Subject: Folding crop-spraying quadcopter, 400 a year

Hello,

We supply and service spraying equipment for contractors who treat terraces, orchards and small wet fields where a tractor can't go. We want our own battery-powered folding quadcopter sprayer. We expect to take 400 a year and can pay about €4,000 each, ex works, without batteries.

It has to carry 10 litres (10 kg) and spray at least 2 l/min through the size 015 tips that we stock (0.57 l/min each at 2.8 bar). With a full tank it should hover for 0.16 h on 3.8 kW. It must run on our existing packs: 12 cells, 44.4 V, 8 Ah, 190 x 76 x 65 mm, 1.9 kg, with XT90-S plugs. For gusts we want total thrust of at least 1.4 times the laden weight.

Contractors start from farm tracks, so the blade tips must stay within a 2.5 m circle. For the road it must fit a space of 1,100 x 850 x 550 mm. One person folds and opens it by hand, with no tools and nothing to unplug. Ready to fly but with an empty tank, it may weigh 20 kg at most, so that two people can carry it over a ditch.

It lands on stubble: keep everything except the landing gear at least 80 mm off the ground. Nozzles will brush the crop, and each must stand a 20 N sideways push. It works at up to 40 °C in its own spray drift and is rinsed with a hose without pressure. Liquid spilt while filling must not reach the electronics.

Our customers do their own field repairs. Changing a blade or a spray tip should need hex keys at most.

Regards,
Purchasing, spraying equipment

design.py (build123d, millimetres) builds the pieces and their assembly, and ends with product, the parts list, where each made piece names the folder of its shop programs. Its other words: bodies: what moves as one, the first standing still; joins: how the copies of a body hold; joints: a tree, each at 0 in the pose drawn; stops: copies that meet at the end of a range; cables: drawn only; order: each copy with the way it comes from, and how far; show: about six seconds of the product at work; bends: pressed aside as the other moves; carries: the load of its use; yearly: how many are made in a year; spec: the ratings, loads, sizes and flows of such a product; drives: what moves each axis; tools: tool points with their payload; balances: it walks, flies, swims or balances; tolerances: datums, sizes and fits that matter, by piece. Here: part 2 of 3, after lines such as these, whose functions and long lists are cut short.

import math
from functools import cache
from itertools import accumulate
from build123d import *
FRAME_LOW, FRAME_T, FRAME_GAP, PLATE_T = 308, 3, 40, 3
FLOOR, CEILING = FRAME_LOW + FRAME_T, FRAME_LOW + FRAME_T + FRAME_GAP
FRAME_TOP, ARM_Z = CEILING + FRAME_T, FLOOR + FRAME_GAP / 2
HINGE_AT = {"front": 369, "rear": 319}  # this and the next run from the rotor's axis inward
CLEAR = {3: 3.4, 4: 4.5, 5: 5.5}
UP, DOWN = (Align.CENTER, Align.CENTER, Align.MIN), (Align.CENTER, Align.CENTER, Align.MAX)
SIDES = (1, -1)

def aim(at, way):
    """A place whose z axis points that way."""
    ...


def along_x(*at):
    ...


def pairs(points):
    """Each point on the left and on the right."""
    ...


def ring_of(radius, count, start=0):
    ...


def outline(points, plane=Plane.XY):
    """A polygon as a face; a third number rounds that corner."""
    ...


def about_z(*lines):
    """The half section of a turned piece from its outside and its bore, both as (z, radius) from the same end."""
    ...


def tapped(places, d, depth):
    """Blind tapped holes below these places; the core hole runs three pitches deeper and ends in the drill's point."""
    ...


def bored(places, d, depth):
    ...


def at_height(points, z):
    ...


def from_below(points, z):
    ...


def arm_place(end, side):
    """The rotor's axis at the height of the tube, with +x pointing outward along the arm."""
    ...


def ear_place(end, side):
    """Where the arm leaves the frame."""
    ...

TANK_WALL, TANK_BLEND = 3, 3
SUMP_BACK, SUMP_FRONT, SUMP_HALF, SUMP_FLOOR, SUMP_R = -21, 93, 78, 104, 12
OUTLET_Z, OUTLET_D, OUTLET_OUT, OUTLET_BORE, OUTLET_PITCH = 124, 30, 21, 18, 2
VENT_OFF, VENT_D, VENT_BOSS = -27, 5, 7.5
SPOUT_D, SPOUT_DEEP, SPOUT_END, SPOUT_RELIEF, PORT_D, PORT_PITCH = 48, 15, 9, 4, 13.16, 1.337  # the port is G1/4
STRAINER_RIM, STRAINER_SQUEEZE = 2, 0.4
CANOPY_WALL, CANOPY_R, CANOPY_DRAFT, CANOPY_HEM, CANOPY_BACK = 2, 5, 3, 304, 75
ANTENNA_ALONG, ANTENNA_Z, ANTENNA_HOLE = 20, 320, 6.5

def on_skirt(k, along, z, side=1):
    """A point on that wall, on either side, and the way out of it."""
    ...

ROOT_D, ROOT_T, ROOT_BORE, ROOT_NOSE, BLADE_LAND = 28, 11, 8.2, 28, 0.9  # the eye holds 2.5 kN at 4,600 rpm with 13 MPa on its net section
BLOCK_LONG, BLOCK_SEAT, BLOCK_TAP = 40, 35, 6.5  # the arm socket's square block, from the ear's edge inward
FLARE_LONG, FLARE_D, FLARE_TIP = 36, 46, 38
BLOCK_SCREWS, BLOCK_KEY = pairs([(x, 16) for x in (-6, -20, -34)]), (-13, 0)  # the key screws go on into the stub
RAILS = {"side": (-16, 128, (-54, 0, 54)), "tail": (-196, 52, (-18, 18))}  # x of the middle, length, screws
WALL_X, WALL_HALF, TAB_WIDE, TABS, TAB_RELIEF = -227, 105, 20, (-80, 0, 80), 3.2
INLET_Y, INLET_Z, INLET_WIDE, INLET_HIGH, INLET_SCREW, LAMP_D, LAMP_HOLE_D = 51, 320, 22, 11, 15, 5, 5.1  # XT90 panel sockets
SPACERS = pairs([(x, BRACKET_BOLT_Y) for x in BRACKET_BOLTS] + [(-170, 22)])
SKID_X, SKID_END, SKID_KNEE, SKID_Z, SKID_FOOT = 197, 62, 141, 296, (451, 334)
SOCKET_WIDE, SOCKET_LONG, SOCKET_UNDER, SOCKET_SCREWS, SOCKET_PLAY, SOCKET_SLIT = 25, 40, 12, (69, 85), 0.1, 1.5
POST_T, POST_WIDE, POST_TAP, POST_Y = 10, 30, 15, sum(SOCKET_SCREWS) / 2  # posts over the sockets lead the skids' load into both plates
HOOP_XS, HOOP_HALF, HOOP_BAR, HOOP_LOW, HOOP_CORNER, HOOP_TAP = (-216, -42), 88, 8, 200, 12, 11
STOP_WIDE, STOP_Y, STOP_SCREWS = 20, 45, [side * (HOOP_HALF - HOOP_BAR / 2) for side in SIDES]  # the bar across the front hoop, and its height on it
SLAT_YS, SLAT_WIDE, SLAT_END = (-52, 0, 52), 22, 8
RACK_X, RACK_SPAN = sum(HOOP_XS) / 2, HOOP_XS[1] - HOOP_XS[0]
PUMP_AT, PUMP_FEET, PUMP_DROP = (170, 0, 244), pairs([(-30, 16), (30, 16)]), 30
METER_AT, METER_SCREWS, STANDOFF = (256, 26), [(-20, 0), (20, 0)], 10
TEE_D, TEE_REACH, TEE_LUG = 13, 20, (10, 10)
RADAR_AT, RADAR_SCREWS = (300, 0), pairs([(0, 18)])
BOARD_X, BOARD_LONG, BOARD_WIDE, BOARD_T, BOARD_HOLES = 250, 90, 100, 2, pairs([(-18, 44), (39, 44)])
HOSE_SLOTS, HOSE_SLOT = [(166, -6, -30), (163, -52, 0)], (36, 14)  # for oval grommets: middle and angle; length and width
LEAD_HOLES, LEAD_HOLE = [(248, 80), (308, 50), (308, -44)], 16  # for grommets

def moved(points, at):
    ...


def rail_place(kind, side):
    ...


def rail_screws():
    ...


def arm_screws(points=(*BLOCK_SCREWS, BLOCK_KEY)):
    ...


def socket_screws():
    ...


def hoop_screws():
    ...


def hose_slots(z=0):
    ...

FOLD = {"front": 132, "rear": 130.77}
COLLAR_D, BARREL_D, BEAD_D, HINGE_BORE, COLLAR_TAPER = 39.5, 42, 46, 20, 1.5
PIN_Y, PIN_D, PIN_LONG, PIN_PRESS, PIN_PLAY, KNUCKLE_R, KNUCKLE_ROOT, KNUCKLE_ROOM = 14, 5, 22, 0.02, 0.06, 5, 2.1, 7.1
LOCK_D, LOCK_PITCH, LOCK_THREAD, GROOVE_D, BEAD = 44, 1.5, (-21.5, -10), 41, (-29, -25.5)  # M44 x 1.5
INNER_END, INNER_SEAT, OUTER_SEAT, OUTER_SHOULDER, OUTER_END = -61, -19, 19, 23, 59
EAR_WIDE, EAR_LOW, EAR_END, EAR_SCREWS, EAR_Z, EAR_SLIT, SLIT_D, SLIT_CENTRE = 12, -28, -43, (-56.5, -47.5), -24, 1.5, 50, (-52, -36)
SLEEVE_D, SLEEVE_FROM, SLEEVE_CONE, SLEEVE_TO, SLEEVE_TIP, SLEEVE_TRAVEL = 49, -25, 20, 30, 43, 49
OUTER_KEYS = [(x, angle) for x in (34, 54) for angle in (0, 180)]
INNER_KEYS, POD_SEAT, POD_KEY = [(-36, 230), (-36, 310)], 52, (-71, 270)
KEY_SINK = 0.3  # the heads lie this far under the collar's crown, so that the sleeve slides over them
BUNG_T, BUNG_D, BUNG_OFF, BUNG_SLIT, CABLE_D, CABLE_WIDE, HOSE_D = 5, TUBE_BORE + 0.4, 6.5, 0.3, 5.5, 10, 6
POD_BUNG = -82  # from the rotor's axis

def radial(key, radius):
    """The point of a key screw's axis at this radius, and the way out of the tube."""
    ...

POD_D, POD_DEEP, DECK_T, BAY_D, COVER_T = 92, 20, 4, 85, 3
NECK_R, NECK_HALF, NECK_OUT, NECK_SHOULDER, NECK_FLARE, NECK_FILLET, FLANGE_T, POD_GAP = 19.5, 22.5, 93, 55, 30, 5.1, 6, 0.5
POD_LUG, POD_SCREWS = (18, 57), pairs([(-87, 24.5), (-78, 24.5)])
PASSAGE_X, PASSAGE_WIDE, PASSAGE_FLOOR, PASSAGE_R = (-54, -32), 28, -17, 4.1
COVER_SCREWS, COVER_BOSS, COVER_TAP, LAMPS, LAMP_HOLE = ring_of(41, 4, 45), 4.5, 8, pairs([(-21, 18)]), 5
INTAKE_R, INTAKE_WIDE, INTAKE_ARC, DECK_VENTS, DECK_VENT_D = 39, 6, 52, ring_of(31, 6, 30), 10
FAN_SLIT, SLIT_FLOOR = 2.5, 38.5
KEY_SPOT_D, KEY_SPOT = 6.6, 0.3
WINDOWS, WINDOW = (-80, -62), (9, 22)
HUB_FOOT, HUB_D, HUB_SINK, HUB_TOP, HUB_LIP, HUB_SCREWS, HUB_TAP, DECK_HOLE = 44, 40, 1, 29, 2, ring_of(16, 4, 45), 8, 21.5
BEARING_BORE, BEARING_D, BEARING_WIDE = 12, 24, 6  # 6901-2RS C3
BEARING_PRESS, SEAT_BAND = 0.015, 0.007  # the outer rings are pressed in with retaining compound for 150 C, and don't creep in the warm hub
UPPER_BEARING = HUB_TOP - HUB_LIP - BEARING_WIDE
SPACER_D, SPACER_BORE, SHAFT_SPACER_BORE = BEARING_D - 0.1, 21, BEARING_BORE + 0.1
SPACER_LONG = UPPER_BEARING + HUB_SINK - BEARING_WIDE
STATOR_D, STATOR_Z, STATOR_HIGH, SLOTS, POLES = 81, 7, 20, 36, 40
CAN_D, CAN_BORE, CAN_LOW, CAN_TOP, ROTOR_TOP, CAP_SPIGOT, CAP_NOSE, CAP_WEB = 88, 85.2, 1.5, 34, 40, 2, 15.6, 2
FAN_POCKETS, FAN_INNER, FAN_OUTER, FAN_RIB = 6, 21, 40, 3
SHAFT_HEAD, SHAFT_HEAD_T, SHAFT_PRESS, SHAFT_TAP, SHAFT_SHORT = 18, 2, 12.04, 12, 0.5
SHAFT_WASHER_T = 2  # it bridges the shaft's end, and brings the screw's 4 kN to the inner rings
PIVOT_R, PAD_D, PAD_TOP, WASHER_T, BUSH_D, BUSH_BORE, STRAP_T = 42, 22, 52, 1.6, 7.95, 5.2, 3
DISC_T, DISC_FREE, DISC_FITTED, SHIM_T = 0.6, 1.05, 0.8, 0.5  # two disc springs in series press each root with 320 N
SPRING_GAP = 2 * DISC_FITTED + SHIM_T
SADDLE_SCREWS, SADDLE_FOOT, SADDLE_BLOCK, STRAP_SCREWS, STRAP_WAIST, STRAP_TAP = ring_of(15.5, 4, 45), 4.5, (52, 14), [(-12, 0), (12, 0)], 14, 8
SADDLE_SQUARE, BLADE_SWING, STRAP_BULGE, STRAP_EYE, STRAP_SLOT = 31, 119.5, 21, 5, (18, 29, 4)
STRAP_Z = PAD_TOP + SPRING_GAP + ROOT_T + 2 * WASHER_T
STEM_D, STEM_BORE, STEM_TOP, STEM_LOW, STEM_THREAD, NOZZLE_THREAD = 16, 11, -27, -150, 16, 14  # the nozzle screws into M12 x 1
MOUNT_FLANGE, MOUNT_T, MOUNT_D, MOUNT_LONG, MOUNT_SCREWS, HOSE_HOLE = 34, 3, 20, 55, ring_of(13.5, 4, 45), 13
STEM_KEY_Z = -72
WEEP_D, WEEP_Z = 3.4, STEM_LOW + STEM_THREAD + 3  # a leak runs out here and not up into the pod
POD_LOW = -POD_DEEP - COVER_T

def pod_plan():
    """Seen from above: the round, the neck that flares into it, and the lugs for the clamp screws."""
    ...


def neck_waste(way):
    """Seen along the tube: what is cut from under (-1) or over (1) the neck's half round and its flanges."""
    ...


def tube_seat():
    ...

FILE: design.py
def make_pod_base():
    top, waste = pod_plan(), neck_waste(-1)
    with BuildPart() as base:
        extrude(top, amount=POD_DEEP, dir=(0, 0, -1))
        extrude(waste, amount=NECK_OUT - NECK_SHOULDER, dir=(1, 0, 0), mode=Mode.SUBTRACT)
        tube_seat()
        with BuildSketch(Plane.XY.offset(-POD_DEEP)) as bay:
            Circle(BAY_D / 2)
            with Locations(*COVER_SCREWS):
                Circle(COVER_BOSS, mode=Mode.SUBTRACT)
            fillet([v for v in bay.vertices() if abs(math.hypot(v.X, v.Y) - BAY_D / 2) < 0.01 and abs(v.Y) > 1], PASSAGE_R)
        extrude(amount=POD_DEEP - DECK_T, mode=Mode.SUBTRACT)
        with BuildSketch():
            with Locations((sum(PASSAGE_X) / 2, 0)):
                RectangleRounded(PASSAGE_X[1] - PASSAGE_X[0], PASSAGE_WIDE, PASSAGE_R)
        extrude(amount=PASSAGE_FLOOR, mode=Mode.SUBTRACT)
        bored([Pos()], HUB_FOOT + 0.1, HUB_SINK)
        bored([Pos()], DECK_HOLE, DECK_T)
        bored(at_height(HUB_SCREWS, 0), CLEAR[3], DECK_T)
        bored(at_height(DECK_VENTS, 0), DECK_VENT_D, DECK_T)
        bored([aim(*radial(POD_KEY, NECK_R))], KEY_SPOT_D, KEY_SPOT)
        bored([aim(*radial(POD_KEY, NECK_R))], CLEAR[3], NECK_R)
        bored(at_height(POD_SCREWS, 0), 3, FLANGE_T + 2)
        tapped(from_below(COVER_SCREWS, -POD_DEEP), 3, COVER_TAP)
    return base.part


def make_pod_clamp():
    top, waste = pod_plan(), neck_waste(1)
    with BuildPart() as clamp:
        extrude(top, amount=NECK_R + 1, dir=(0, 0, 1))
        split(bisect_by=Plane.XY.offset(POD_GAP))
        split(bisect_by=Plane.YZ.offset(-POD_D / 2 + 4), keep=Keep.BOTTOM)
        Cylinder(CAN_D / 2 + 1.5, NECK_R + 1, align=UP, mode=Mode.SUBTRACT)
        extrude(waste, amount=NECK_OUT, dir=(1, 0, 0), mode=Mode.SUBTRACT)
        tube_seat()
        with BuildSketch():
            with Locations(*[(x, 0) for x in WINDOWS]):
                RectangleRounded(*WINDOW, 3.1)
        extrude(amount=NECK_R, mode=Mode.SUBTRACT)
        bored(at_height(POD_SCREWS, FLANGE_T + POD_GAP), CLEAR[3], FLANGE_T)
    return clamp.part


CATCH_T, CATCH_WIDE, CATCH_FROM, CATCH_KNEE, CATCH_BEND, CATCH_SCREWS = 0.8, 24, 26, 63, 4, [(-7, 38), (7, 38)]
CATCH_LEGS = [(40, 19.5), (-45, 7)]  # slope and length of the ramp and of the lead-in


def cover_taps():
    return MOUNT_SCREWS + pairs(CATCH_SCREWS)


def make_pod_cover():
    with BuildPart() as cover:
        with BuildSketch():
            Circle(POD_D / 2)
            for middle in (0, 180):
                SlotArc(Edge.make_circle(INTAKE_R, start_angle=middle - INTAKE_ARC / 2, end_angle=middle + INTAKE_ARC / 2), INTAKE_WIDE, mode=Mode.SUBTRACT)
        extrude(amount=COVER_T)
        for points, d in (([(0, 0)], HOSE_HOLE), (COVER_SCREWS, CLEAR[3]), (cover_taps(), 3), (LAMPS, LAMP_HOLE)):
            bored(at_height(points, COVER_T), d, COVER_T)
    return cover.part


def make_arm_catch():
    """A leaf under each rear pod. Its crest springs 5.5 mm under the folded front tube, and holds both arms with about 25 N."""
    corners = [Vector(CATCH_FROM, -CATCH_T / 2), Vector(CATCH_KNEE, -CATCH_T / 2)]
    for slope, length in CATCH_LEGS:
        corners.append(corners[-1] + Vector(length, 0).rotate(Axis.Z, slope))
    with BuildPart() as catch:
        with BuildSketch(Plane.YZ):
            with BuildLine():
                FilletPolyline(*corners, radius=CATCH_BEND + CATCH_T / 2)
            trace(line_width=CATCH_T)
        extrude(amount=CATCH_WIDE / 2, both=True)
        bored(at_height(CATCH_SCREWS, 0), CLEAR[3], CATCH_T)
    return catch.part


def hub_outside():
    """As (z, radius), from the foot."""
    foot, seat = HUB_FOOT / 2, HUB_D / 2 - 0.02
    return [(-HUB_SINK, foot - 0.4), (0.4 - HUB_SINK, foot), (STATOR_Z, foot), (STATOR_Z, seat), (HUB_TOP - 0.8, seat), (HUB_TOP, seat - 0.8)]


def hub_bore():
    r = (BEARING_D - BEARING_PRESS) / 2
    return [(-HUB_SINK, r + 0.4), (0.4 - HUB_SINK, r), (HUB_TOP - HUB_LIP, r), (HUB_TOP - HUB_LIP, DECK_HOLE / 2), (HUB_TOP, DECK_HOLE / 2)]


def make_stator_hub():
    section = about_z(hub_outside(), hub_bore())
    with BuildPart() as hub:
        revolve(section, Axis.Z)
        tapped(from_below(HUB_SCREWS, -HUB_SINK), 3, HUB_TAP)
    return hub.part


def sleeve_lines(d, bore, length, edge=0.3):
    return [(length, d / 2 - edge), (length - edge, d / 2), (0, d / 2)], [(length, bore / 2), (0, bore / 2)]


def make_bearing_spacer():
    section = about_z(*sleeve_lines(SPACER_D, SPACER_BORE, SPACER_LONG))
    with BuildPart() as spacer:
        revolve(section, Axis.Z)
    return spacer.part


def make_shaft_spacer():
    """Between the inner rings, so that the shaft's screw clamps solid metal and not the balls."""
    section = about_z(*sleeve_lines(CAP_NOSE, SHAFT_SPACER_BORE, SPACER_LONG))
    with BuildPart() as spacer:
        revolve(section, Axis.Z)
    return spacer.part


def shaft_outside():
    r, seat, head = BEARING_BORE / 2, HUB_TOP - HUB_LIP + 0.5, SHAFT_HEAD / 2
    return [(SHAFT_SHORT - HUB_SINK, r - 0.5), (SHAFT_SHORT + 0.8 - HUB_SINK, r), (seat, r), (seat + 0.5, SHAFT_PRESS / 2), (ROTOR_TOP, SHAFT_PRESS / 2), (ROTOR_TOP, head), (ROTOR_TOP + SHAFT_HEAD_T, head)]


def make_rotor_shaft():
    line = shaft_outside()
    section = about_z(line, [(line[0][0], 0), (line[-1][0], 0)])
    with BuildPart() as shaft:
        revolve(section, Axis.Z)
        tapped(from_below([(0, 0)], line[0][0]), 5, SHAFT_TAP)
    return shaft.part


def rotor_cap_outside():
    nose, under, spigot, r = CAP_NOSE / 2, CAN_TOP - CAP_SPIGOT, CAN_BORE / 2 - 0.04, CAN_D / 2
    return [(HUB_TOP - HUB_LIP, nose), (under, nose), (under, spigot - 0.4), (under + 0.4, spigot), (CAN_TOP, spigot), (CAN_TOP, r - 0.6), (CAN_TOP + 0.6, r), (ROTOR_TOP - 1.5, r), (ROTOR_TOP, r - 1.5)]


def make_rotor_cap():
    line, r = rotor_cap_outside(), BEARING_BORE / 2
    section = about_z(line, [(line[0][0], r), (ROTOR_TOP - 0.5, r), (ROTOR_TOP, r + 0.5)])
    with BuildPart() as cap:
        revolve(section, Axis.Z)
        with BuildSketch(Plane.XY.offset(CAN_TOP - CAP_SPIGOT)) as fan:  # the ribs between these pockets fan the windings
            Circle(FAN_OUTER)
            Circle(FAN_INNER, mode=Mode.SUBTRACT)
            with PolarLocations(FAN_OUTER / 2, FAN_POCKETS):
                Rectangle(FAN_OUTER + 2, FAN_RIB, mode=Mode.SUBTRACT)
            fillet(fan.vertices(), 4.1)
        extrude(amount=ROTOR_TOP - CAP_WEB - CAN_TOP + CAP_SPIGOT, mode=Mode.SUBTRACT)
        with BuildSketch(Plane.XY.offset(ROTOR_TOP - CAP_WEB)):
            Circle(CAN_D / 2 + 1)
            Circle(SLIT_FLOOR, mode=Mode.SUBTRACT)
        extrude(amount=-FAN_SLIT, mode=Mode.SUBTRACT)
        bored(at_height(SADDLE_SCREWS, ROTOR_TOP), 3, ROTOR_TOP - CAN_TOP + CAP_SPIGOT)
    return cap.part


def make_hub_saddle():
    pivots = [(side * PIVOT_R, 0) for side in SIDES]
    with BuildPart() as saddle:
        with BuildSketch(Plane.XY.offset(ROTOR_TOP)) as beam:
            with Locations(*pivots):
                Circle(PAD_D / 2)
            Rectangle(2 * PIVOT_R, SADDLE_BLOCK[1])
            fillet([v for v in beam.vertices() if abs(v.Y) > 1], 6)
        extrude(amount=PAD_TOP - ROTOR_TOP)
        with BuildSketch(Plane.XY.offset(ROTOR_TOP)) as foot:
            Rectangle(46, SADDLE_BLOCK[1])
            RectangleRounded(SADDLE_SQUARE, SADDLE_SQUARE, 4.4)
            fillet([v for v in foot.vertices() if abs(v.Y) < 8 and abs(v.X) < 20], 3.1)
        extrude(amount=SADDLE_FOOT)
        with BuildSketch(Plane.XY.offset(PAD_TOP)):
            RectangleRounded(*SADDLE_BLOCK, 5)
        extrude(amount=STRAP_Z - PAD_TOP)
        bored(from_below([(0, 0)], ROTOR_TOP), SHAFT_HEAD + 0.1, SHAFT_HEAD_T + 0.5)
        bored(at_height(SADDLE_SCREWS, ROTOR_TOP + SADDLE_FOOT), CLEAR[3], SADDLE_FOOT)
        bored(at_height(pivots, PAD_TOP), 5, PAD_TOP - ROTOR_TOP)
        tapped(at_height(STRAP_SCREWS, STRAP_Z), 3, STRAP_TAP)
    return saddle.part


def make_hub_strap():
    pivots = [(side * PIVOT_R, 0) for side in SIDES]
    with BuildPart() as strap:
        with BuildSketch() as sketch:
            Rectangle(2 * PIVOT_R, STRAP_WAIST)
            with Locations(*pivots):
                Circle(PAD_D / 2 - 1)
            Circle(STRAP_BULGE / 2)
            fillet([v for v in sketch.vertices() if abs(v.Y) > 1], 8)
            with PolarLocations(sum(STRAP_SLOT[:2]) / 2, 2):
                SlotCenterToCenter(STRAP_SLOT[1] - STRAP_SLOT[0], STRAP_SLOT[2], mode=Mode.SUBTRACT)
        extrude(amount=STRAP_T)
        Hole(STRAP_EYE / 2)
        bored(at_height(pivots, STRAP_T), CLEAR[5], STRAP_T)
        bored(at_height(STRAP_SCREWS, STRAP_T), CLEAR[3], STRAP_T)
    return strap.part


def make_blade_bush():
    section = about_z(*sleeve_lines(BUSH_D, BUSH_BORE, STRAP_Z - PAD_TOP))
    with BuildPart() as bush:
        revolve(section, Axis.Z)
    return bush.part


def mount_lines():
    low, r, seat = POD_LOW - MOUNT_LONG, MOUNT_D / 2, STEM_D / 2 + 0.05
    return ([(low, r - 0.6), (low + 0.6, r), (POD_LOW - MOUNT_T, r), (POD_LOW - MOUNT_T, MOUNT_FLANGE / 2), (POD_LOW, MOUNT_FLANGE / 2)],
            [(low, seat + 0.4), (low + 0.4, seat), (STEM_TOP, seat), (STEM_TOP, HOSE_HOLE / 2), (POD_LOW, HOSE_HOLE / 2)])


def make_stem_mount():
    section = about_z(*mount_lines())
    with BuildPart() as mount:
        revolve(section, Axis.Z)
        bored(at_height(MOUNT_SCREWS, POD_LOW), CLEAR[3], MOUNT_T)
        bored([along_x(MOUNT_D / 2, 0, STEM_KEY_Z)], CLEAR[3], MOUNT_D / 2)
    return mount.part


def make_nozzle_stem():
    with BuildPart() as stem:
        with Locations((0, 0, STEM_LOW)):
            Cylinder(STEM_D / 2, STEM_TOP - STEM_LOW, align=UP)
        bored([Pos(0, 0, STEM_TOP)], STEM_BORE, STEM_TOP - STEM_LOW)
        bored(from_below([(0, 0)], STEM_LOW), STEM_BORE + 1, STEM_THREAD)
        bored([along_x(STEM_D / 2, 0, STEM_KEY_Z)], 3, STEM_D / 2)
        bored([along_x(0, 0, WEEP_Z)], WEEP_D, STEM_D / 2)
    return stem.part


# ---------------------------------------------------------------- distribution board

MOTOR_SOCKETS, SIDE_SOCKET_X = (-33, -12, 12, 33), -2
FUSE_PITCH, TERMINAL_X, PLUS_Y, MINUS_Y = 30, -17, -19, 32
TERMINALS = [(TERMINAL_X, y) for y in (PLUS_Y, MINUS_Y, PLUS_Y + FUSE_PITCH)]  # the main fuse bridges the last, which takes the red lead, to the first
# Each terminal is a 13 mm block on 16 pins round a 2.54 grid. It stands on a land of its own copper, with bare board round that.
TERMINAL_WIDE, TERMINAL_GRID, TERMINAL_PIN, TERMINAL_HOLE, LAND_WIDE, LAND_GAP = 13, 2.54, 1.1, 1.85, 15, 2
TERMINAL_PINS = [(i * TERMINAL_GRID, j * TERMINAL_GRID) for i in range(-2, 3) for j in range(-2, 3) if 2 in (abs(i), abs(j))]
# AMASS XT60PW-F and XT30PW-F, with their shoulders on the board's edge. Sizes: wide, high, shroud's wall, nose's and plug's length.
# Legs and anchors: pitch, distance behind the shoulder, hole.
XT60 = {"size": (15.5, 8.2, 0.85, 7.7, 16), "legs": (7.2, 7.65, 2.7), "anchors": (13.5, 1.65, (1.7, 0.6))}
XT30 = {"size": (10.2, 5.2, 0.65, 6, 11), "legs": (5, 8.05, 1.9), "anchors": (11, 3.05, (1, 1))}
OUTLETS = [(XT60, Location((-BOARD_LONG / 2, y), 0)) for y in MOTOR_SOCKETS] + [(XT30, Location((SIDE_SOCKET_X, side * BOARD_WIDE / 2), -90 * side)) for side in SIDES]  # +x points onto the board
BOARD_TOP, BOARD_R, BOARD_SCREW = FLOOR + STANDOFF + BOARD_T, 3, 3.2


def make_distribution_board():
    with BuildPart() as board:
        with BuildSketch():
            RectangleRounded(BOARD_LONG, BOARD_WIDE, BOARD_R)
            for kind, place in OUTLETS:
                for pitch, behind, hole in (kind["legs"], kind["anchors"]):
                    long, wide = hole if isinstance(hole, tuple) else (hole, hole)
                    with Locations(*[place * Pos(behind, side * pitch / 2) for side in SIDES]):
                        SlotOverall(long, wide, mode=Mode.SUBTRACT) if long > wide else Circle(wide / 2, mode=Mode.SUBTRACT)
        extrude(amount=BOARD_T)
        bored(at_height(BOARD_HOLES, BOARD_T), BOARD_SCREW, BOARD_T)
        bored(at_height([pin for spot in TERMINALS for pin in moved(TERMINAL_PINS, spot)], BOARD_T), TERMINAL_HOLE, BOARD_T)
    return board.part


# ---------------------------------------------------------------- bought: fasteners, bearings, seals

HEADS = {"Cap": {3: (5.5, 3, 2.5), 4: (7, 4, 3)}, "Button": {3: (5.7, 1.65, 2), 4: (7.6, 2.2, 2.5), 5: (9.5, 2.75, 3), 6: (10.5, 3.3, 4)}, "Sunk": {3: (6.7, 1.86, 2), 4: (8.96, 2.48, 2.5)}}
STANDARDS = {"Cap": "ISO4762", "Button": "ISO7380", "Sunk": "ISO10642"}


def make_screw(kind, d, length):
    across, high, key = HEADS[kind][d]
    r, top = across / 2, 0 if kind == "Sunk" else high
    head = {"Cap": [(d / 2, 0), (r, 0), (r, high - 0.3), (r - 0.3, high)], "Button": [(d / 2, 0), (r, 0), (r, 0.15 * high), (0.8 * r, 0.65 * high), (0.42 * r, high)],
            "Sunk": [(d / 2, -high), (r, 0)]}[kind]
    section = outline([(0, -length), (0.38 * d, -length), (d / 2, 0.12 * d - length), *head, (0, top)], Plane.XZ)
    with BuildPart() as screw:
        revolve(section, Axis.Z)
        with BuildSketch(Plane.XY.offset(top)):
            RegularPolygon(key / 2, 6, major_radius=False)
        extrude(amount=-0.4 * d, mode=Mode.SUBTRACT)
    return screw.part


def ring(d, bore, high, align=UP):
    with BuildPart() as part:
        Cylinder(d / 2, high, align=align)
        Hole(bore / 2)
    return part.part


def hexagon(flats, bore, high, collar=0):
    with BuildPart() as part:
        with BuildSketch():
            RegularPolygon(flats / 2, 6, major_radius=False)
        extrude(amount=high)
        Cylinder(flats / 2 - 0.2, high + collar, align=UP)
        Hole(bore / 2)
    return part.part


def make_standoff():
    with BuildPart() as standoff:
        Cylinder(3.25, STANDOFF, align=UP)
        chamfer(standoff.edges().filter_by(GeomType.CIRCLE), 0.44)
        with BuildSketch():
            RegularPolygon(2.75, 6, major_radius=False, rotation=30)
        extrude(amount=STANDOFF, mode=Mode.INTERSECT)
        Hole(1.5)
    return standoff.part


def dowel(d, length):
    with BuildPart() as pin:
        Cylinder(d / 2, length, align=UP)
        chamfer(pin.edges().filter_by(GeomType.CIRCLE), d / 10)
    return pin.part


def make_disc_spring():
    """Unloaded, with its outer edge on z = 0."""
    section = outline([(r, z, 0.12 * DISC_T) for r, z in ((8, 0), (8, DISC_T), (4.1, DISC_FREE), (4.1, DISC_FREE - DISC_T))], Plane.XZ)
    with BuildPart() as disc:
        revolve(section, Axis.Z)
    return disc.part


def make_grommet():
    """It is pushed in from below and its cone snaps over the plate; its skin is pierced for the lead."""
    r, top = LEAD_HOLE / 2, FRAME_T + 2
    section = outline([(2, -2), (r + 2, -2, 0.8), (r + 2, 0), (r, 0), (r, FRAME_T), (r + 1, FRAME_T), (r - 0.5, top), (r - 2.5, top), (r - 2.5, -1), (2, -1)], Plane.XZ)
    with BuildPart() as grommet:
        revolve(section, Axis.Z)
    return grommet.part


def make_slot_grommet():
    long, wide = HOSE_SLOT
    with BuildPart() as grommet:
        for z, high, more, lean in ((-1.5, 1.5, 4, 0), (0, FRAME_T, 0, 0), (FRAME_T, 1.5, 2, 45)):
            with BuildSketch(Plane.XY.offset(z)):
                SlotOverall(long + more, wide + more)
            extrude(amount=high, taper=lean)
        with BuildSketch():
            SlotOverall(long - 3, wide - 3)
        extrude(amount=2 * FRAME_T, both=True, mode=Mode.SUBTRACT)
    return grommet.part


def make_o_ring():
    with BuildPart() as seal:
        Torus(21.5, 1)
    return seal.part


def make_bearing_outer():
    with BuildPart() as outer:
        Cylinder(BEARING_D / 2, BEARING_WIDE, align=UP)
        Hole(8)
        for face in (Pos(0, 0, BEARING_WIDE), Rot(180, 0, 0)):
            bored([face], 20.6, 0.3)
    return outer.part


# ---------------------------------------------------------------- bought: motor set and controller


def make_stator():
    with BuildPart() as stator:
        with BuildSketch(Plane.XY.offset(STATOR_Z)):
            Circle(STATOR_D / 2)
            with PolarLocations(STATOR_D / 2, SLOTS):
                Rectangle(4, 1.4, mode=Mode.SUBTRACT)
            Circle(HUB_D / 2, mode=Mode.SUBTRACT)
        extrude(amount=STATOR_HIGH)
        with BuildSketch(Plane.XY.offset(STATOR_Z - 3.5)):
            with PolarLocations(33, SLOTS, 180 / SLOTS):
                Rectangle(10, 4.4)
        extrude(amount=STATOR_HIGH + 7)
    return stator.part


def make_magnet_ring():
    with BuildPart() as can:
        with Locations((0, 0, CAN_LOW)):
            Cylinder(CAN_D / 2, CAN_TOP - CAN_LOW, align=UP)
        bored([Pos(0, 0, CAN_TOP)], CAN_BORE, CAN_TOP)
        with BuildSketch(Plane.XY.offset(STATOR_Z)):
            with PolarLocations(STATOR_D / 2 + 1.5, POLES):
                Rectangle(2, 5.2)
        extrude(amount=STATOR_HIGH)
    return can.part


LEAD_OUT = (-27, 7, -11)  # the controller's lead is potted in here, and has its only plugs at the far end


def make_speed_controller():
    with BuildPart() as esc:
        with BuildSketch(Plane.XY.offset(-POD_DEEP)):
            Circle(35)
            with Locations((LEAD_OUT[0], 0)):
                Rectangle(20, 80, align=(Align.MAX, Align.CENTER), mode=Mode.SUBTRACT)
            Circle(8, mode=Mode.SUBTRACT)
            with Locations((-20, -3.5)):
                Rectangle(40, 9, mode=Mode.SUBTRACT)
        extrude(amount=13)
        bored(from_below([(0, 0)], -POD_DEEP), MOUNT_FLANGE, 1.5)
        with Locations(*at_height(LAMPS, -POD_DEEP)):
            Cylinder(LAMP_HOLE / 2 - 0.2, COVER_T, align=DOWN)
    return esc.part


# ---------------------------------------------------------------- bought: spray line

VALVE_Z, NOZZLE_LOW, WATERWAY_R, NOZZLE_TOP = -170, -192, 1.7, STEM_LOW + NOZZLE_THREAD
FITTING_D, FITTING_HIGH, FITTING_THREAD, NOZZLE_PORT = 10, 18, 5, 7


def make_hose_fitting():
    """Push-in, on an M6 thread: its collet holds the hose, its O-ring seals on it, and both let it turn."""
    r, hose, body = FITTING_D / 2, HOSE_D / 2, FITTING_HIGH - 2
    section = about_z([(-FITTING_THREAD, 3), (0, 3), (0, r), (body, r), (body, r - 1), (body + 1, r - 1), (body + 1, r - 0.2), (FITTING_HIGH, r - 0.2)],
                      [(-FITTING_THREAD, WATERWAY_R), (3, WATERWAY_R), (3, hose), (FITTING_HIGH, hose)])
    with BuildPart() as fitting_body:
        revolve(section, Axis.Z)
    return fitting_body.part


def make_nozzle_body():
    """It is pushed onto the hose outside the stem, and then screwed in until the valve faces inward."""
    stem, thread, port = STEM_LOW, STEM_BORE / 2 + 0.5, NOZZLE_TOP - NOZZLE_PORT
    section = outline([(WATERWAY_R, port), (3, port), (3, NOZZLE_TOP), (thread, NOZZLE_TOP), (thread, stem), (9.5, stem), (9.5, stem - 6), (8, stem - 7), (8, NOZZLE_LOW), (WATERWAY_R, NOZZLE_LOW)], Plane.XZ)
    with BuildPart() as body:
        revolve(section, Axis.Z)
        with Locations(aim((-3, 0, VALVE_Z), (-1, 0, 0))):  # the anti-drip valve, its ribbed nut and its spring cap
            Cylinder(9, 10, align=UP)
            with Locations((0, 0, 9)):
                Cylinder(13, 14, align=UP)
                with PolarLocations(13, 6):
                    Box(5, 5, 14, align=UP)
                Cylinder(7.5, 27, align=UP)
    return body.part


def make_nozzle_cap():
    section = outline([(8, NOZZLE_LOW + 6), (12.5, NOZZLE_LOW + 6), (12.5, NOZZLE_LOW - 4, 3), (9, NOZZLE_LOW - 11), (4.5, NOZZLE_LOW - 11), (4.5, NOZZLE_LOW - 2), (8, NOZZLE_LOW - 2)], Plane.XZ)
    with BuildPart() as cap:
        revolve(section, Axis.Z)
        with Locations(*[(0, side * 14, NOZZLE_LOW + 6) for side in SIDES]):
            Box(4, 7, 10, align=DOWN)
    return cap.part


def make_nozzle_tip():
    section = outline([(WATERWAY_R, NOZZLE_LOW), (7.5, NOZZLE_LOW), (7.5, NOZZLE_LOW - 2), (4.4, NOZZLE_LOW - 2), (4.4, NOZZLE_LOW - 13), (2.5, NOZZLE_LOW - 16), (0.5, NOZZLE_LOW - 16), (0.5, NOZZLE_LOW - 14), (WATERWAY_R, NOZZLE_LOW - 13)], Plane.XZ)
    with BuildPart() as tip:
        revolve(section, Axis.Z)
    return tip.part


def make_vent():
    with BuildPart() as vent:
        Cylinder(10, 5, align=UP)
        with BuildSketch():
            SlotOverall(36, 8)
        extrude(amount=4)
        Cylinder(VENT_D / 2, VENT_BOSS, align=DOWN)
        bored([Pos(0, 0, 5)], 1.5, VENT_BOSS + 5)
    return vent.part


def make_strainer():
    with BuildPart() as strainer:
        Cylinder(OUTLET_D / 2 - 0.5, STRAINER_RIM, align=UP)
        Cylinder(8, 45, align=DOWN)
        Cylinder(OUTLET_BORE / 2 + 0.1, TANK_WALL, align=DOWN)
        bored([Pos(0, 0, STRAINER_RIM)], 14, 45)
        with Locations((0, 0, -32)):
            Box(20, 6, 20, mode=Mode.SUBTRACT)
            Box(6, 20, 20, mode=Mode.SUBTRACT)
    return strainer.part


ELBOW_HIGH, ELBOW_REACH = 15.5, 23.5


def make_outlet_elbow():
    with BuildPart() as elbow:
        with BuildSketch():
            RegularPolygon(8, 6, major_radius=False)
        extrude(amount=5.5)
        Cylinder(PORT_D / 2, 7, align=DOWN)
        Cylinder(7.5, ELBOW_HIGH + 7.5, align=UP)
        with Locations(along_x(0, 0, ELBOW_HIGH)):
            Cylinder(7, ELBOW_REACH - 2.5, align=UP)
            Cylinder(6, ELBOW_REACH, align=UP)
        bored([Pos(0, 0, ELBOW_HIGH + 3)], 6, 30)
        bored([along_x(ELBOW_REACH, 0, ELBOW_HIGH)], 5.6, ELBOW_REACH)
        bored([along_x(ELBOW_REACH, 0, ELBOW_HIGH)], 8.2, 18.5)
    return elbow.part


def make_tee():
    """For 6 mm hose: the run lies along x, the branch along +y."""
    ports = [aim(Vector(way) * TEE_REACH, way) for way in ((1, 0, 0), (-1, 0, 0), (0, 1, 0))]
    with BuildPart() as tee:
        Box(TEE_D, TEE_D, TEE_D)
        with Locations(*ports):
            Cylinder(5, TEE_REACH, align=DOWN)
            with Locations((0, 0, -2.5)):
                Cylinder(TEE_D / 2 - 0.3, TEE_REACH - 2.5, align=DOWN)
        with Locations(TEE_LUG):
            Box(8, 8, TEE_D)
        bored([Pos(*TEE_LUG, TEE_D / 2)], 3.2, TEE_D)
        bored(ports[:1], 4.4, 2 * TEE_REACH)
        bored(ports[2:], 4, TEE_REACH)
        bored(ports, 6.2, 12)
    return tee.part


PUMP_IN, PUMP_OUT, PUMP_BELL = (-33.5, -3, -22), (42, -3, 0), (66, 104)


def make_pump():
    """Its shaft lies along y: valve head, crank case with the foot, and the motor's base."""
    foot = FRAME_LOW - PUMP_DROP - PUMP_AT[2]
    with BuildPart() as pump:
        with BuildSketch(Plane.XZ.offset(-58)):
            RectangleRounded(48, 48, 10)
        extrude(amount=50)
        with BuildSketch(Plane.XZ.offset(-8)):
            RectangleRounded(52, 52, 8)
        extrude(amount=22)
        with Locations(aim((0, 58, 0), (0, 1, 0))):
            Cylinder(21, PUMP_BELL[0] - 58.5, align=UP)
            Cylinder(4, 30, align=UP)
        with Locations((0, 30, foot)):
            Box(72, 44, 3, align=DOWN)
            Box(28, 40, 14, align=DOWN)
        with Locations(along_x(0, PUMP_OUT[1], 0)):
            Cylinder(7.5, 2 * PUMP_OUT[0])
        with Locations(PUMP_IN):
            Cylinder(7, -PUMP_IN[2], align=UP)
        bored([along_x(*PUMP_OUT)], 5.6, PUMP_OUT[0] - PUMP_IN[0] + 3)
        bored([aim(PUMP_IN, (0, 0, -1))], 5, -PUMP_IN[2])
        bored([along_x(*PUMP_OUT), aim(PUMP_IN, (0, 0, -1))], 8.2, 14)
        bored(at_height(moved(PUMP_FEET, (0, 30)), foot), CLEAR[4], 3)
    return pump.part


def make_pump_rotor():
    with BuildPart() as bell:
        with Locations(aim((0, PUMP_BELL[0], 0), (0, 1, 0))):
            Cylinder(21, PUMP_BELL[1] - PUMP_BELL[0], align=UP)
        chamfer(bell.faces().sort_by(Axis.Y)[-1].edges(), 2)
        bored([aim((0, PUMP_BELL[0], 0), (0, -1, 0))], 8.1, 23)
        bored([aim((x, PUMP_BELL[1], z), (0, 1, 0)) for x, z in ring_of(12, 6)], 7, 3)
    return bell.part


METER_REACH, METER_AXIS, METER_EAR = 27, -TEE_D / 2 - 1.5, 3


def make_flow_meter():
    inlet, outlet = (aim((0, side * METER_REACH, METER_AXIS), (0, side, 0)) for side in SIDES)
    with BuildPart() as meter:
        Cylinder(16, 20, align=DOWN)
        with BuildSketch():
            SlotCenterToCenter(METER_SCREWS[1][0] - METER_SCREWS[0][0], 8)
        extrude(amount=-METER_EAR)
        with Locations(inlet):
            Cylinder(6.5, 2 * METER_REACH, align=DOWN)
        bored([inlet], 4, 2 * METER_REACH)
        bored([inlet], 8.2, 11)
        bored([outlet], 6.2, 11)
        bored(at_height(METER_SCREWS, 0), CLEAR[3], METER_EAR)
    return meter.part


# ---------------------------------------------------------------- bought: supply and electronics

PACK, STRAP_Y, STRAP_WIDE, STRAP_THICK = (190, 76, 65), 29, 20, 1
STOP_X = HOOP_XS[1] + HOOP_BAR / 2
PACK_X = STOP_X - PACK[0] / 2
SLAT_TOP, CUSHION_T = HOOP_LOW + HOOP_BAR + PLATE_T, 2
PACK_Z = SLAT_TOP + CUSHION_T
CONTROLLER, CONTROLLER_X, PAD_T = (48, 72, 17), 268, 3
POWER_MODULE, POWER_MODULE_AT = (46, 32, 14), (232, -95)
RECEIVER, RECEIVER_AT = (36, 24, 12), (222, 101)
RADAR, GNSS_D, GNSS_HIGH, MAST_HIGH, MAST_TAP = (36, 56, 14), 50, 14, 86, 10
ANTENNA_OUT, ANTENNA_LONG, JACK_D, JACK_WASHER, JACK_SQUEEZE, JACK_NUT = 33, 170, 6.35, 1.8, 0.2, 2  # SMA, 1/4-36
JACK_SEAT = CANOPY_WALL + 2 * JACK_WASHER + JACK_NUT
JACK_LONG = JACK_SEAT + 7
INLET_DEEP, BATTERY_PLUG, PLUG_GRIP = 18, 20, 0.04
TERMINAL_HIGH, TERMINAL_TAP, FUSE_TAB, PALM_T, PALM_WIDE, BARREL, LUG_REACH = 12, 10, 1, 2, 11, 6.8, 20.5
MOTOR_PORTS = [(-16, y - math.copysign(5.5, y)) for y in MOTOR_SOCKETS]  # on top of the flight controller


def case(size, corner=3, edge=1):
    """A unit's housing, standing on z = 0."""
    with BuildPart() as unit:
        with BuildSketch():
            RectangleRounded(*size[:2], corner)
        extrude(amount=size[2])
        chamfer(unit.faces().sort_by(Axis.Z)[-1].edges(), edge)
    return unit.part


def make_flight_controller():
    housing = case(CONTROLLER)
    with BuildPart() as unit:
        add(housing)
        with Locations(*[(x, side * CONTROLLER[1] / 2, 11) for x in (-15, 0, 15) for side in SIDES]):
            Box(11, 3, 5, mode=Mode.SUBTRACT)
        with Locations(*at_height(MOTOR_PORTS, CONTROLLER[2])):
            Box(5, 9, 3, mode=Mode.SUBTRACT)
    return unit.part


def make_radar():
    housing = case(RADAR, 5, 2)
    with BuildPart() as unit:
        add(housing)
        bored(from_below(RADAR_SCREWS, 0), 3, 7)
    return unit.part


def make_gnss_antenna():
    """Its mast lifts the compass away from the heavy leads."""
    section = outline([(2, 0), (5.5, 0), (5.5, 12), (4, 14), (4, MAST_HIGH), (GNSS_D / 2, MAST_HIGH), (GNSS_D / 2, MAST_HIGH + GNSS_HIGH, 5), (0, MAST_HIGH + GNSS_HIGH), (0, MAST_TAP), (2, MAST_TAP)], Plane.XZ)
    with BuildPart() as puck:
        revolve(section, Axis.Z)
    return puck.part


def make_board_terminal():
    with BuildPart() as terminal:
        Box(TERMINAL_WIDE, TERMINAL_WIDE, TERMINAL_HIGH, align=UP)
        with Locations(*TERMINAL_PINS):
            Box(TERMINAL_PIN, TERMINAL_PIN, BOARD_T + 1.5, align=DOWN)
        bored([Pos(0, 0, TERMINAL_HIGH)], 6, TERMINAL_TAP)
    return terminal.part


def make_main_fuse():
    """MIDI form; it lies along y, with its tabs on z = 0."""
    with BuildPart() as fuse:
        Box(12, FUSE_PITCH + 11, FUSE_TAB, align=UP)
        with Locations((0, 0, FUSE_TAB / 2)):
            Box(12, 16, 8)
        bored(at_height(pairs([(0, FUSE_PITCH / 2)]), FUSE_TAB), 6.4, FUSE_TAB)
    return fuse.part


def make_ring_lug():
    """Its palm lies on z = 0 and the wire leaves along +x."""
    with BuildPart() as lug:
        with BuildSketch():
            with Locations((3.5, 0)):
                SlotOverall(PALM_WIDE + 7, PALM_WIDE)
        extrude(amount=PALM_T)
        with Locations(along_x(LUG_REACH, 0, BARREL / 2)):
            Cylinder(BARREL / 2, 12, align=DOWN)
            Cylinder(2.4, 9, align=DOWN, mode=Mode.SUBTRACT)
        bored([Pos(0, 0, PALM_T)], 6.4, PALM_T)
    return lug.part

def make_battery_strap():
    """It runs along a pack, round the stop and under both hoops."""
    back, top, bar, hoop = STOP_X - PACK[0], PACK_Z + PACK[2], HOOP_LOW + STOP_Y, HOOP_XS[0] - HOOP_BAR / 2
    inside = outline([(back, PACK_Z), (hoop, HOOP_LOW), (STOP_X, HOOP_LOW), (STOP_X + PLATE_T, bar - STOP_WIDE / 2), (STOP_X + PLATE_T, bar + STOP_WIDE / 2),
                      (STOP_X, top - 2), (STOP_X - 2, top), (back + 2, top), (back, top - 2)])
    with BuildPart() as strap:
        with BuildSketch(Plane.XZ):
            add(inside)
            offset(amount=STRAP_THICK)
            add(inside, mode=Mode.SUBTRACT)
        extrude(amount=STRAP_WIDE / 2, both=True)
    return strap.part


def make_battery_socket():
    """It lies on the wall's inner face at z = 0, with its mouth toward -z."""
    with BuildPart() as socket:
        with BuildSketch(Plane.XY.offset(-PLATE_T)):
            RectangleRounded(INLET_WIDE, INLET_HIGH, 2)
        extrude(amount=INLET_DEEP + PLATE_T)
        with BuildSketch():
            SlotCenterToCenter(2 * INLET_SCREW, 8)
        extrude(amount=5)
        with Locations((0, 0, -PLATE_T)):
            Box(INLET_WIDE - 2.4, INLET_HIGH - 2.4, 10, align=UP, mode=Mode.SUBTRACT)
        bored(at_height([(side * INLET_SCREW, 0) for side in SIDES], 5), 3, 5)
    return socket.part


def make_battery_plug():
    """Its shoulder is at z = 0 and its nose points along +z."""
    with BuildPart() as plug:
        with BuildSketch():
            RectangleRounded(INLET_WIDE, INLET_HIGH, 1.5)
        extrude(amount=-BATTERY_PLUG)
        Box(INLET_WIDE - 2.4 + PLUG_GRIP, INLET_HIGH - 2.4 + PLUG_GRIP, 8, align=UP)
        with Locations(*[(0, side * INLET_HIGH / 2, -z) for z in (3, 5.5, 8) for side in SIDES]):
            Box(INLET_WIDE - 5, 0.8, 1.2, mode=Mode.SUBTRACT)
    return plug.part


def keyed(kind, inset):
    """The section of an XT connector that lies on z = 0; two cut corners key it."""
    wide, high = kind["size"][:2]
    y, low, top, cut = wide / 2 - inset, inset, high - inset, high / 4
    return outline([(-y, low), (y - cut, low), (y, low + cut), (y, top - cut), (y - cut, top), (-y, top)], Plane.YZ)


def board_socket(kind):
    """Its shoulder is at x = 0 and its nose points along -x."""
    (_, _, wall, nose, _), (leg_pitch, legs_at, leg_hole), (anchor_pitch, anchors_at, anchor_hole) = kind["size"], kind["legs"], kind["anchors"]
    body, tip = keyed(kind, 0), keyed(kind, wall)
    with BuildPart() as socket:
        extrude(body, amount=legs_at + leg_hole / 2, dir=(1, 0, 0))
        extrude(tip, amount=nose, dir=(-1, 0, 0))
        with Locations(*pairs([(legs_at, leg_pitch / 2)])):
            Cylinder(leg_hole / 2 - 0.1, BOARD_T + 1, align=DOWN)
        with Locations((anchors_at, 0)):
            Box(2, anchor_pitch + 1, 2, align=UP)
        with Locations(*pairs([(anchors_at, anchor_pitch / 2)])):
            Cylinder(min(anchor_hole) / 2 - 0.05, BOARD_T, align=DOWN)
    return socket.part


def cable_plug(kind):
    """Its shroud goes over the socket's nose, up to the shoulder at x = 0."""
    _, _, wall, nose, length = kind["size"]
    body, hollow = keyed(kind, 0), keyed(kind, wall + PLUG_GRIP / 2)
    with BuildPart() as plug:
        extrude(body, amount=length, dir=(-1, 0, 0))
        extrude(hollow, amount=nose + 0.3, dir=(-1, 0, 0), mode=Mode.SUBTRACT)
    return plug.part


def make_tail_lamp():
    with BuildPart() as lamp:
        Cylinder(LAMP_D / 2, 8.6, align=UP)
        fillet(lamp.faces().sort_by(Axis.Z)[-1].edges(), 2.4)
        Cylinder(2.9, 1, align=UP)
        Box(3, 0.5, 4, align=DOWN)
    return lamp.part


def make_antenna_jack():
    """Its flange bears on the washer inside the canopy at z = 0."""
    with BuildPart() as jack:
        with BuildSketch():
            RegularPolygon(4, 6, major_radius=False)
        extrude(amount=-2.5)
        Cylinder(2, 9, align=DOWN)
        Cylinder(JACK_D / 2, JACK_LONG, align=UP)
    return jack.part


def make_antenna():
    """Its sleeve bears on the jack's nut at z = 0; the rod stands up along y from the knuckle."""
    rod = outline([(0, -5), (4.5, -5, 2), (5.5, 12), (5.5, 70), (2.8, ANTENNA_LONG, 2), (0, ANTENNA_LONG)], Plane.XY.offset(ANTENNA_OUT))
    with BuildPart() as antenna:
        revolve(rod, Axis((0, 0, ANTENNA_OUT), (0, 1, 0)))
        Cylinder(5, 12, align=UP)
        Cylinder(3.8, ANTENNA_OUT, align=UP)
        bored([Rot(180, 0, 0)], JACK_D, 8)
    return antenna.part


# ---------------------------------------------------------------- where each copy stands, in the order of assembly

ARMS = {"front right": ("front", -1), "front left": ("front", 1), "rear left": ("rear", 1), "rear right": ("rear", -1)}
ROTOR_POSE = {"front right": (88, -3.5, 3), "front left": (89.5, 0, 0), "rear left": (86, -4.5, 4.5), "rear right": (87.5, -4, 4)}
ANTICLOCKWISE = ("front right", "rear left")
UNLOCK = SLEEVE_TRAVEL / LOCK_PITCH * 360  # the sleeve leaves the inner half's thread after seven turns and slides the rest of its way
PLACES, BODIES, JOINS, JOINTS, STOPS, BENDS, DRIVES, CABLES, SCREWS = {}, {"frame": []}, [], [], [], [], [], [], {}


def put(piece, place, body="frame"):
    PLACES.setdefault(piece, []).append(place)
    BODIES.setdefault(body, []).append(copy := f"{piece}-{len(PLACES[piece])}")
    return copy


def point(place, *at):
    return [round(v, 3) for v in (place * Pos(*(at or (0, 0, 0)))).position]


def way(place, *vector):
    return [round(v, 6) for v in (place * Pos(*vector)).position - place.position]


def step(copies, place=Location(), vector=(0, 0, 1), travel=40):
    return {"put": [copies] if isinstance(copies, str) else copies, "from": way(place, *vector), "travel": travel}


def first(copy):
    return {"put": [copy]}


def group(name, steps, *coming):
    return [{"group": name, "steps": steps}, step("@" + name, *coming)]


def screw_in(kind, d, length, places, body="frame"):
    """One step that drives screws which all point the same way."""
    name = f"{kind} screw M{d}x{length}"
    SCREWS[name] = (kind, d, length)
    return step([put(name, p, body) for p in places], places[0], (0, 0, 1), length + 1)


def on(place, places):
    return [place * p for p in places]


def join(how, copy, *others):
    JOINS.extend([copy, other, how] for other in others)


def hinge(name, parent, place, axis, **more):
    JOINTS.append({"name": name, "type": "hinge", "on": parent, "moves": name, "at": point(place), "axis": way(place, *axis), **more})


def hand_of(end, side):
    """The side of an arm's axis on which its pin lies, and toward which it folds."""
    return side if end == "front" else -side


def ready_to_fold(arms):
    """Sleeves off, and both blades of each rotor swung to point outward along the arm."""
    blades = {f"{arm} blade {k}": 180 * (k - 1) - ROTOR_POSE[arm][0] - ROTOR_POSE[arm][k] for arm in arms for k in (1, 2)}
    return {**{f"{arm} sleeve": UNLOCK for arm in arms}, **blades}


def key_screws(kind, keys, radius, place, body):
    return [screw_in(kind, 3, 4, [place * aim(*radial(key, radius))], body) for key in keys]


def build_pod(name, pod):
    """Base, stator, bearings, rotor, controller and cover."""
    arm, rotor, turned = f"{name} fold", f"{name} rotor", pod * Rot(0, 0, ROTOR_POSE[name][0])
    base, hub, stator = put("Pod base", pod, arm), put("Stator hub", pod, arm), put("Stator", pod, arm)
    upper, lower = [[put("Bearing outer ring", pod * Pos(0, 0, z), arm), put("Bearing inner ring", pod * Pos(0, 0, z), rotor)] for z in (UPPER_BEARING, -HUB_SINK)]
    spacers = [put(piece, pod * Pos(0, 0, BEARING_WIDE - HUB_SINK), body) for piece, body in (("Bearing spacer", arm), ("Shaft spacer", rotor))]
    cap, shaft, can = put("Rotor cap", turned, rotor), put("Rotor shaft", turned, rotor), put("Magnet ring", turned, rotor)
    under = pod * Pos(0, 0, -HUB_SINK) * Rot(180, 0, 0)
    cover, esc = put("Pod cover", pod * Pos(0, 0, POD_LOW), arm), put("Speed controller", pod, arm)
    join("glue", hub, stator)
    join("press", hub, upper[0], lower[0])
    join("press", shaft, cap, upper[1], lower[1])
    join("glue", cap, can)
    join("glue", cover, esc)
    hinge(rotor, arm, pod, (0, 0, 1 if name in ANTICLOCKWISE else -1))
    DRIVES.append({"joint": rotor, "by": [stator, can], "rated": 2.5, "peak": 5, "speed": 4600 * 6})  # 0.095 N m per A: 26 A steady, 53 A for seconds; top speed on a full battery
    down = (pod, (0, 0, -1))
    return [first(base),
            *group(f"{name} stator", [first(hub), step(upper, *down, 30), step(spacers, *down, 25), step(lower, *down, 8), step(stator, pod, (0, 0, 1), 28)], pod, (0, 0, 1), 5),
            screw_in("Button", 3, 10, on(pod, from_below(HUB_SCREWS, -DECK_T)), arm),
            *group(f"{name} bell", [first(cap), step(shaft, pod, (0, 0, 1), 45), step(can, *down, 10)], pod, (0, 0, 1), 35),
            step(put("Shaft washer", under, rotor), *down, 22), screw_in("Button", 5, 10, [under * Pos(0, 0, SHAFT_WASHER_T)], rotor),
            *group(f"{name} cover", [first(cover), step(esc, pod, (0, 0, 1), 6)], *down, 16),
            screw_in("Button", 3, 10, on(pod, from_below(COVER_SCREWS, POD_LOW)), arm)]


def build_nozzle(name, pod):
    arm, down = f"{name} fold", (pod, (0, 0, -1))
    mount, stem = put("Stem mount", pod, arm), put("Nozzle stem", pod, arm)
    nozzle, feed = [put(piece, pod, arm) for piece in ("Nozzle body", "Nozzle tip", "Nozzle cap")], put("Hose fitting", pod * Pos(0, 0, NOZZLE_TOP), arm)
    join("glue", mount, stem)
    return [step(mount, *down, 5), screw_in("Button", 3, 6, on(pod, from_below(MOUNT_SCREWS, POD_LOW - MOUNT_T)), arm), step(stem, *down, MOUNT_LONG),
            screw_in("Button", 3, 5, [pod * along_x(MOUNT_D / 2, 0, STEM_KEY_Z)], arm),
            *group(f"{name} nozzle", [{"put": nozzle}, step(feed, travel=8)], *down, NOZZLE_THREAD + FITTING_HIGH + 2)]


def build_arm(name, end, side):
    """Hinge, tubes, lock sleeve, pod and nozzle. The controller's lead and the hose are drawn through as the pod goes on; the slit bungs close round them."""
    arm, sleeve, hand, pod = f"{name} fold", f"{name} sleeve", hand_of(end, side), arm_place(end, side)
    split, sunk = pod * Pos(-HINGE_AT[end], 0, 0), COLLAR_D / 2 - KEY_SINK
    inner, outer = put("Inner hinge" if hand > 0 else "Mirrored inner hinge", split), put("Outer hinge", split * Rot(90 - 90 * hand, 0, 0), arm)
    pin = put("Hinge pin", split * Pos(0, hand * PIN_Y, -PIN_LONG / 2))
    o_ring = put("Sleeve O-ring", split * along_x((BEAD[1] + LOCK_THREAD[0]) / 2, 0, 0))
    stub, tube = put(f"{end.title()} stub", ear_place(end, side) * Pos(-BLOCK_SEAT, 0, 0)), put(f"{end.title()} tube", split * Pos(OUTER_SEAT, 0, 0), arm)
    lock, clamp, bung = put("Lock sleeve", split, sleeve), put("Pod clamp", pod, arm), put("Stub bung", pod * stand((POD_BUNG, 0, 0), (0, 1, 0), (1, 0, 0)), arm)
    join("press", tube, bung)
    join("press", pin, inner)
    join("clamp", inner, stub)
    join("glue", outer, tube)
    beside = [other for other in ARMS if ARMS[other][1] == side]
    before = {f"{beside[0]} fold": FOLD["front"]} if end == "rear" else {}
    hinge(arm, "frame", split * Pos(0, hand * PIN_Y, 0), (0, 0, hand), range=[0, FOLD[end]], after={**ready_to_fold(beside), **before})
    JOINTS.append({"name": sleeve, "type": "screw", "on": arm, "moves": sleeve, "at": point(split), "axis": way(split, 1, 0, 0), "pitch": LOCK_PITCH, "range": [0, UNLOCK], "comes_out": True})
    out, back = (split, (1, 0, 0)), (split, (-1, 0, 0))
    steps = [first(inner), step(o_ring, *out, 32), step(outer, *out, 12), step(pin, travel=35), step(tube, *out, 42), *key_screws("Sunk", OUTER_KEYS, sunk, split, arm),
             step(lock, *out, HINGE_AT[end]), step(stub, *back, 44), *key_screws("Sunk", INNER_KEYS, sunk, split, "frame"),
             screw_in("Cap", 3, 12, [split * aim((x, hand * EAR_WIDE / 2, EAR_Z), (0, hand, 0)) for x in EAR_SCREWS]), step(bung, *out, 32),
             *group(f"{name} pod", build_pod(name, pod), *out, 45), *key_screws("Button", [POD_KEY], NECK_R - KEY_SPOT, pod, arm), step(clamp, travel=25),
             screw_in("Cap", 3, 12, on(pod, at_height(POD_SCREWS, FLANGE_T + POD_GAP)), arm), *build_nozzle(name, pod)]
    base, front_tube = f"Pod base-{len(PLACES['Pod base'])}", f"Front tube-{list(ARMS).index(beside[0]) + 1}"
    join("clamp", tube, clamp, base)
    STOPS.extend({"joint": arm, "at": angle, "between": pair} for angle, pair in ((0, [outer, inner]), (FOLD[end], [outer, inner] if end == "front" else [base, front_tube])))
    if end == "rear":
        seat = pod * Pos(0, 0, POD_LOW) * Rot(0, 0, 90 - 90 * hand)
        BENDS.append([catch := put("Arm catch", seat, arm), front_tube])
        steps += [step(catch, *BELOW, 20), screw_in("Button", 3, 4, on(seat, from_below(CATCH_SCREWS, -CATCH_T)), arm)]
    return group(f"{name} arm", steps, *out, BLOCK_SEAT + FLARE_LONG + 4), stub


def build_propeller(name, pod):
    rotor, (turn, *swings) = f"{name} rotor", ROTOR_POSE[name]
    hub = pod * Rot(0, 0, turn)
    steps = [step(put("Hub saddle", hub, rotor), travel=5), screw_in("Cap", 3, 12, on(hub, at_height(SADDLE_SCREWS, ROTOR_TOP + SADDLE_FOOT)), rotor)]
    pivots = [hub * Rot(0, 0, a) * Pos(PIVOT_R, 0, PAD_TOP) for a in (0, 180)]
    for number, (pivot, swing) in enumerate(zip(pivots, swings), 1):
        joint = f"{name} blade {number}"
        bush, shim = put("Blade bush", pivot, rotor), put("Spring shim", pivot * Pos(0, 0, 2 * DISC_FITTED), rotor)
        discs = [put("Disc spring", pivot * Pos(0, 0, DISC_FITTED) * Rot(turn, 0, 0), rotor) for turn in (180, 0)]
        washers = [put("Blade washer", pivot * Pos(0, 0, SPRING_GAP + z), rotor) for z in (0, WASHER_T + ROOT_T)]
        blade = put("Blade CCW" if name in ANTICLOCKWISE else "Blade CW", pivot * Pos(0, 0, SPRING_GAP + WASHER_T + ROOT_T / 2) * Rot(0, 0, swing), joint)
        hinge(joint, rotor, pivot, (0, 0, 1), range=[-BLADE_SWING - swing, BLADE_SWING - swing], holds_by=[washers[1], blade])
        steps += [step(copy, travel=20) for copy in (bush, *discs, shim, washers[0], blade, washers[1])]
    return steps + [step(put("Hub strap", hub * Pos(0, 0, STRAP_Z), rotor), travel=5), screw_in("Cap", 3, 10, on(hub, at_height(STRAP_SCREWS, STRAP_Z + STRAP_T)), rotor),
                    screw_in("Button", 5, 30, on(hub, at_height([(side * PIVOT_R, 0) for side in SIDES], STRAP_Z + STRAP_T)), rotor)]


def stand(origin, x_way, z_way):
    return Plane(Vector(origin), x_dir=Vector(x_way), z_dir=Vector(z_way)).location


BELOW = (Location(), (0, 0, -1))
BOARD = Pos(BOARD_X, 0, BOARD_TOP)
WALL = stand((WALL_X, 0, ARM_Z), (0, 1, 0), (1, 0, 0))
PUMP = Pos(*PUMP_AT)
SPOUT = along_x(SUMP_FRONT + OUTLET_OUT + STRAINER_RIM - STRAINER_SQUEEZE, 0, OUTLET_Z)
ELBOW = stand(point(SPOUT, 0, 0, SPOUT_END), (0, 0, 1), (1, 0, 0))
CONTROLLER_Z = BOARD_TOP + PAD_T
LUGS = [BOARD * Pos(*spot, TERMINAL_HIGH + lift) * Rot(0, 0, 180 + toe) for spot, lift, toe in ((TERMINALS[2], FUSE_TAB, -10), (TERMINALS[1], 0, 10))]  # red, black
OUTLET_PLACES = [BOARD * place for _, place in OUTLETS]
JACKS = [aim(spot - out * (CANOPY_WALL + JACK_WASHER), out) for spot, out in (on_skirt(3, ANTENNA_ALONG, ANTENNA_Z, side) for side in SIDES)]


def build_underside():
    """Lower plate with everything that is screwed to it before the arms go in."""
    steps = [first(put("Lower plate", Pos(0, 0, FRAME_LOW)))]
    sockets = [put("Arm socket", ear_place(*arm)) for arm in ARMS.values()]
    rails = [put(f"{kind.title()} rail", rail_place(kind, side)) for kind in RAILS for side in SIDES]
    steps += [step(sockets + rails + [put("Frame spacer", p) for p in at_height(SPACERS, FLOOR)], travel=5),
              screw_in("Button", 3, 8, from_below(arm_screws(BLOCK_SCREWS) + rail_screws(), FRAME_LOW)), screw_in("Button", 4, 10, from_below(SPACERS[4:], FRAME_LOW)),
              step([put("Skid post", p) for p in at_height(pairs([(end * SKID_X, POST_Y) for end in SIDES]), FLOOR)], travel=5),
              step(grommets := [put("Grommet", p) for p in at_height(LEAD_HOLES, FRAME_LOW)] + [put("Slot grommet", p) for p in hose_slots(FRAME_LOW)], *BELOW, 10)]
    join("snap", "Lower plate-1", *grommets)
    for turn in (Rot(0, 0, 0), Rot(0, 0, 180)):
        ends = [put("Skid socket", turn * Pos(end * SKID_X, SKID_END, SKID_Z)) for end in SIDES]
        steps += group(f"skid {len(PLACES['Skid socket']) // 2}", [first(put("Skid", turn)), step(ends, turn, (0, -1, 0), SOCKET_LONG + 2)], *BELOW, 10)
    steps += [screw_in("Button", 4, 40, from_below(socket_screws(), SKID_Z - SOCKET_UNDER))]
    hoops = [put("Rack hoop", stand((x, 0, HOOP_LOW), (0, 1, 0), (1, 0, 0))) for x in HOOP_XS]
    slats = [put("Rack slat", Pos(RACK_X, y, HOOP_LOW + HOOP_BAR)) for y in SLAT_YS]
    stop = stand((STOP_X, 0, HOOP_LOW + STOP_Y), (0, 1, 0), (1, 0, 0))
    rack = [{"put": hoops}, step(slats, travel=5), screw_in("Sunk", 3, 10, at_height([(x, y) for x in HOOP_XS for y in SLAT_YS], SLAT_TOP)),
            step(put("Rack stop", stop), stop, travel=5), screw_in("Button", 3, 10, [stop * Pos(x, 0, PLATE_T) for x in STOP_SCREWS])]
    for slat, y in zip(slats, SLAT_YS):
        join("glue", slat, cushion := put("Battery cushion", Pos(RACK_X, y, SLAT_TOP)))
        rack.append(step(cushion, travel=5))
    return steps + group("rack", rack, *BELOW, 10) + [screw_in("Button", 4, 12, at_height(hoop_screws(), FLOOR))], sockets
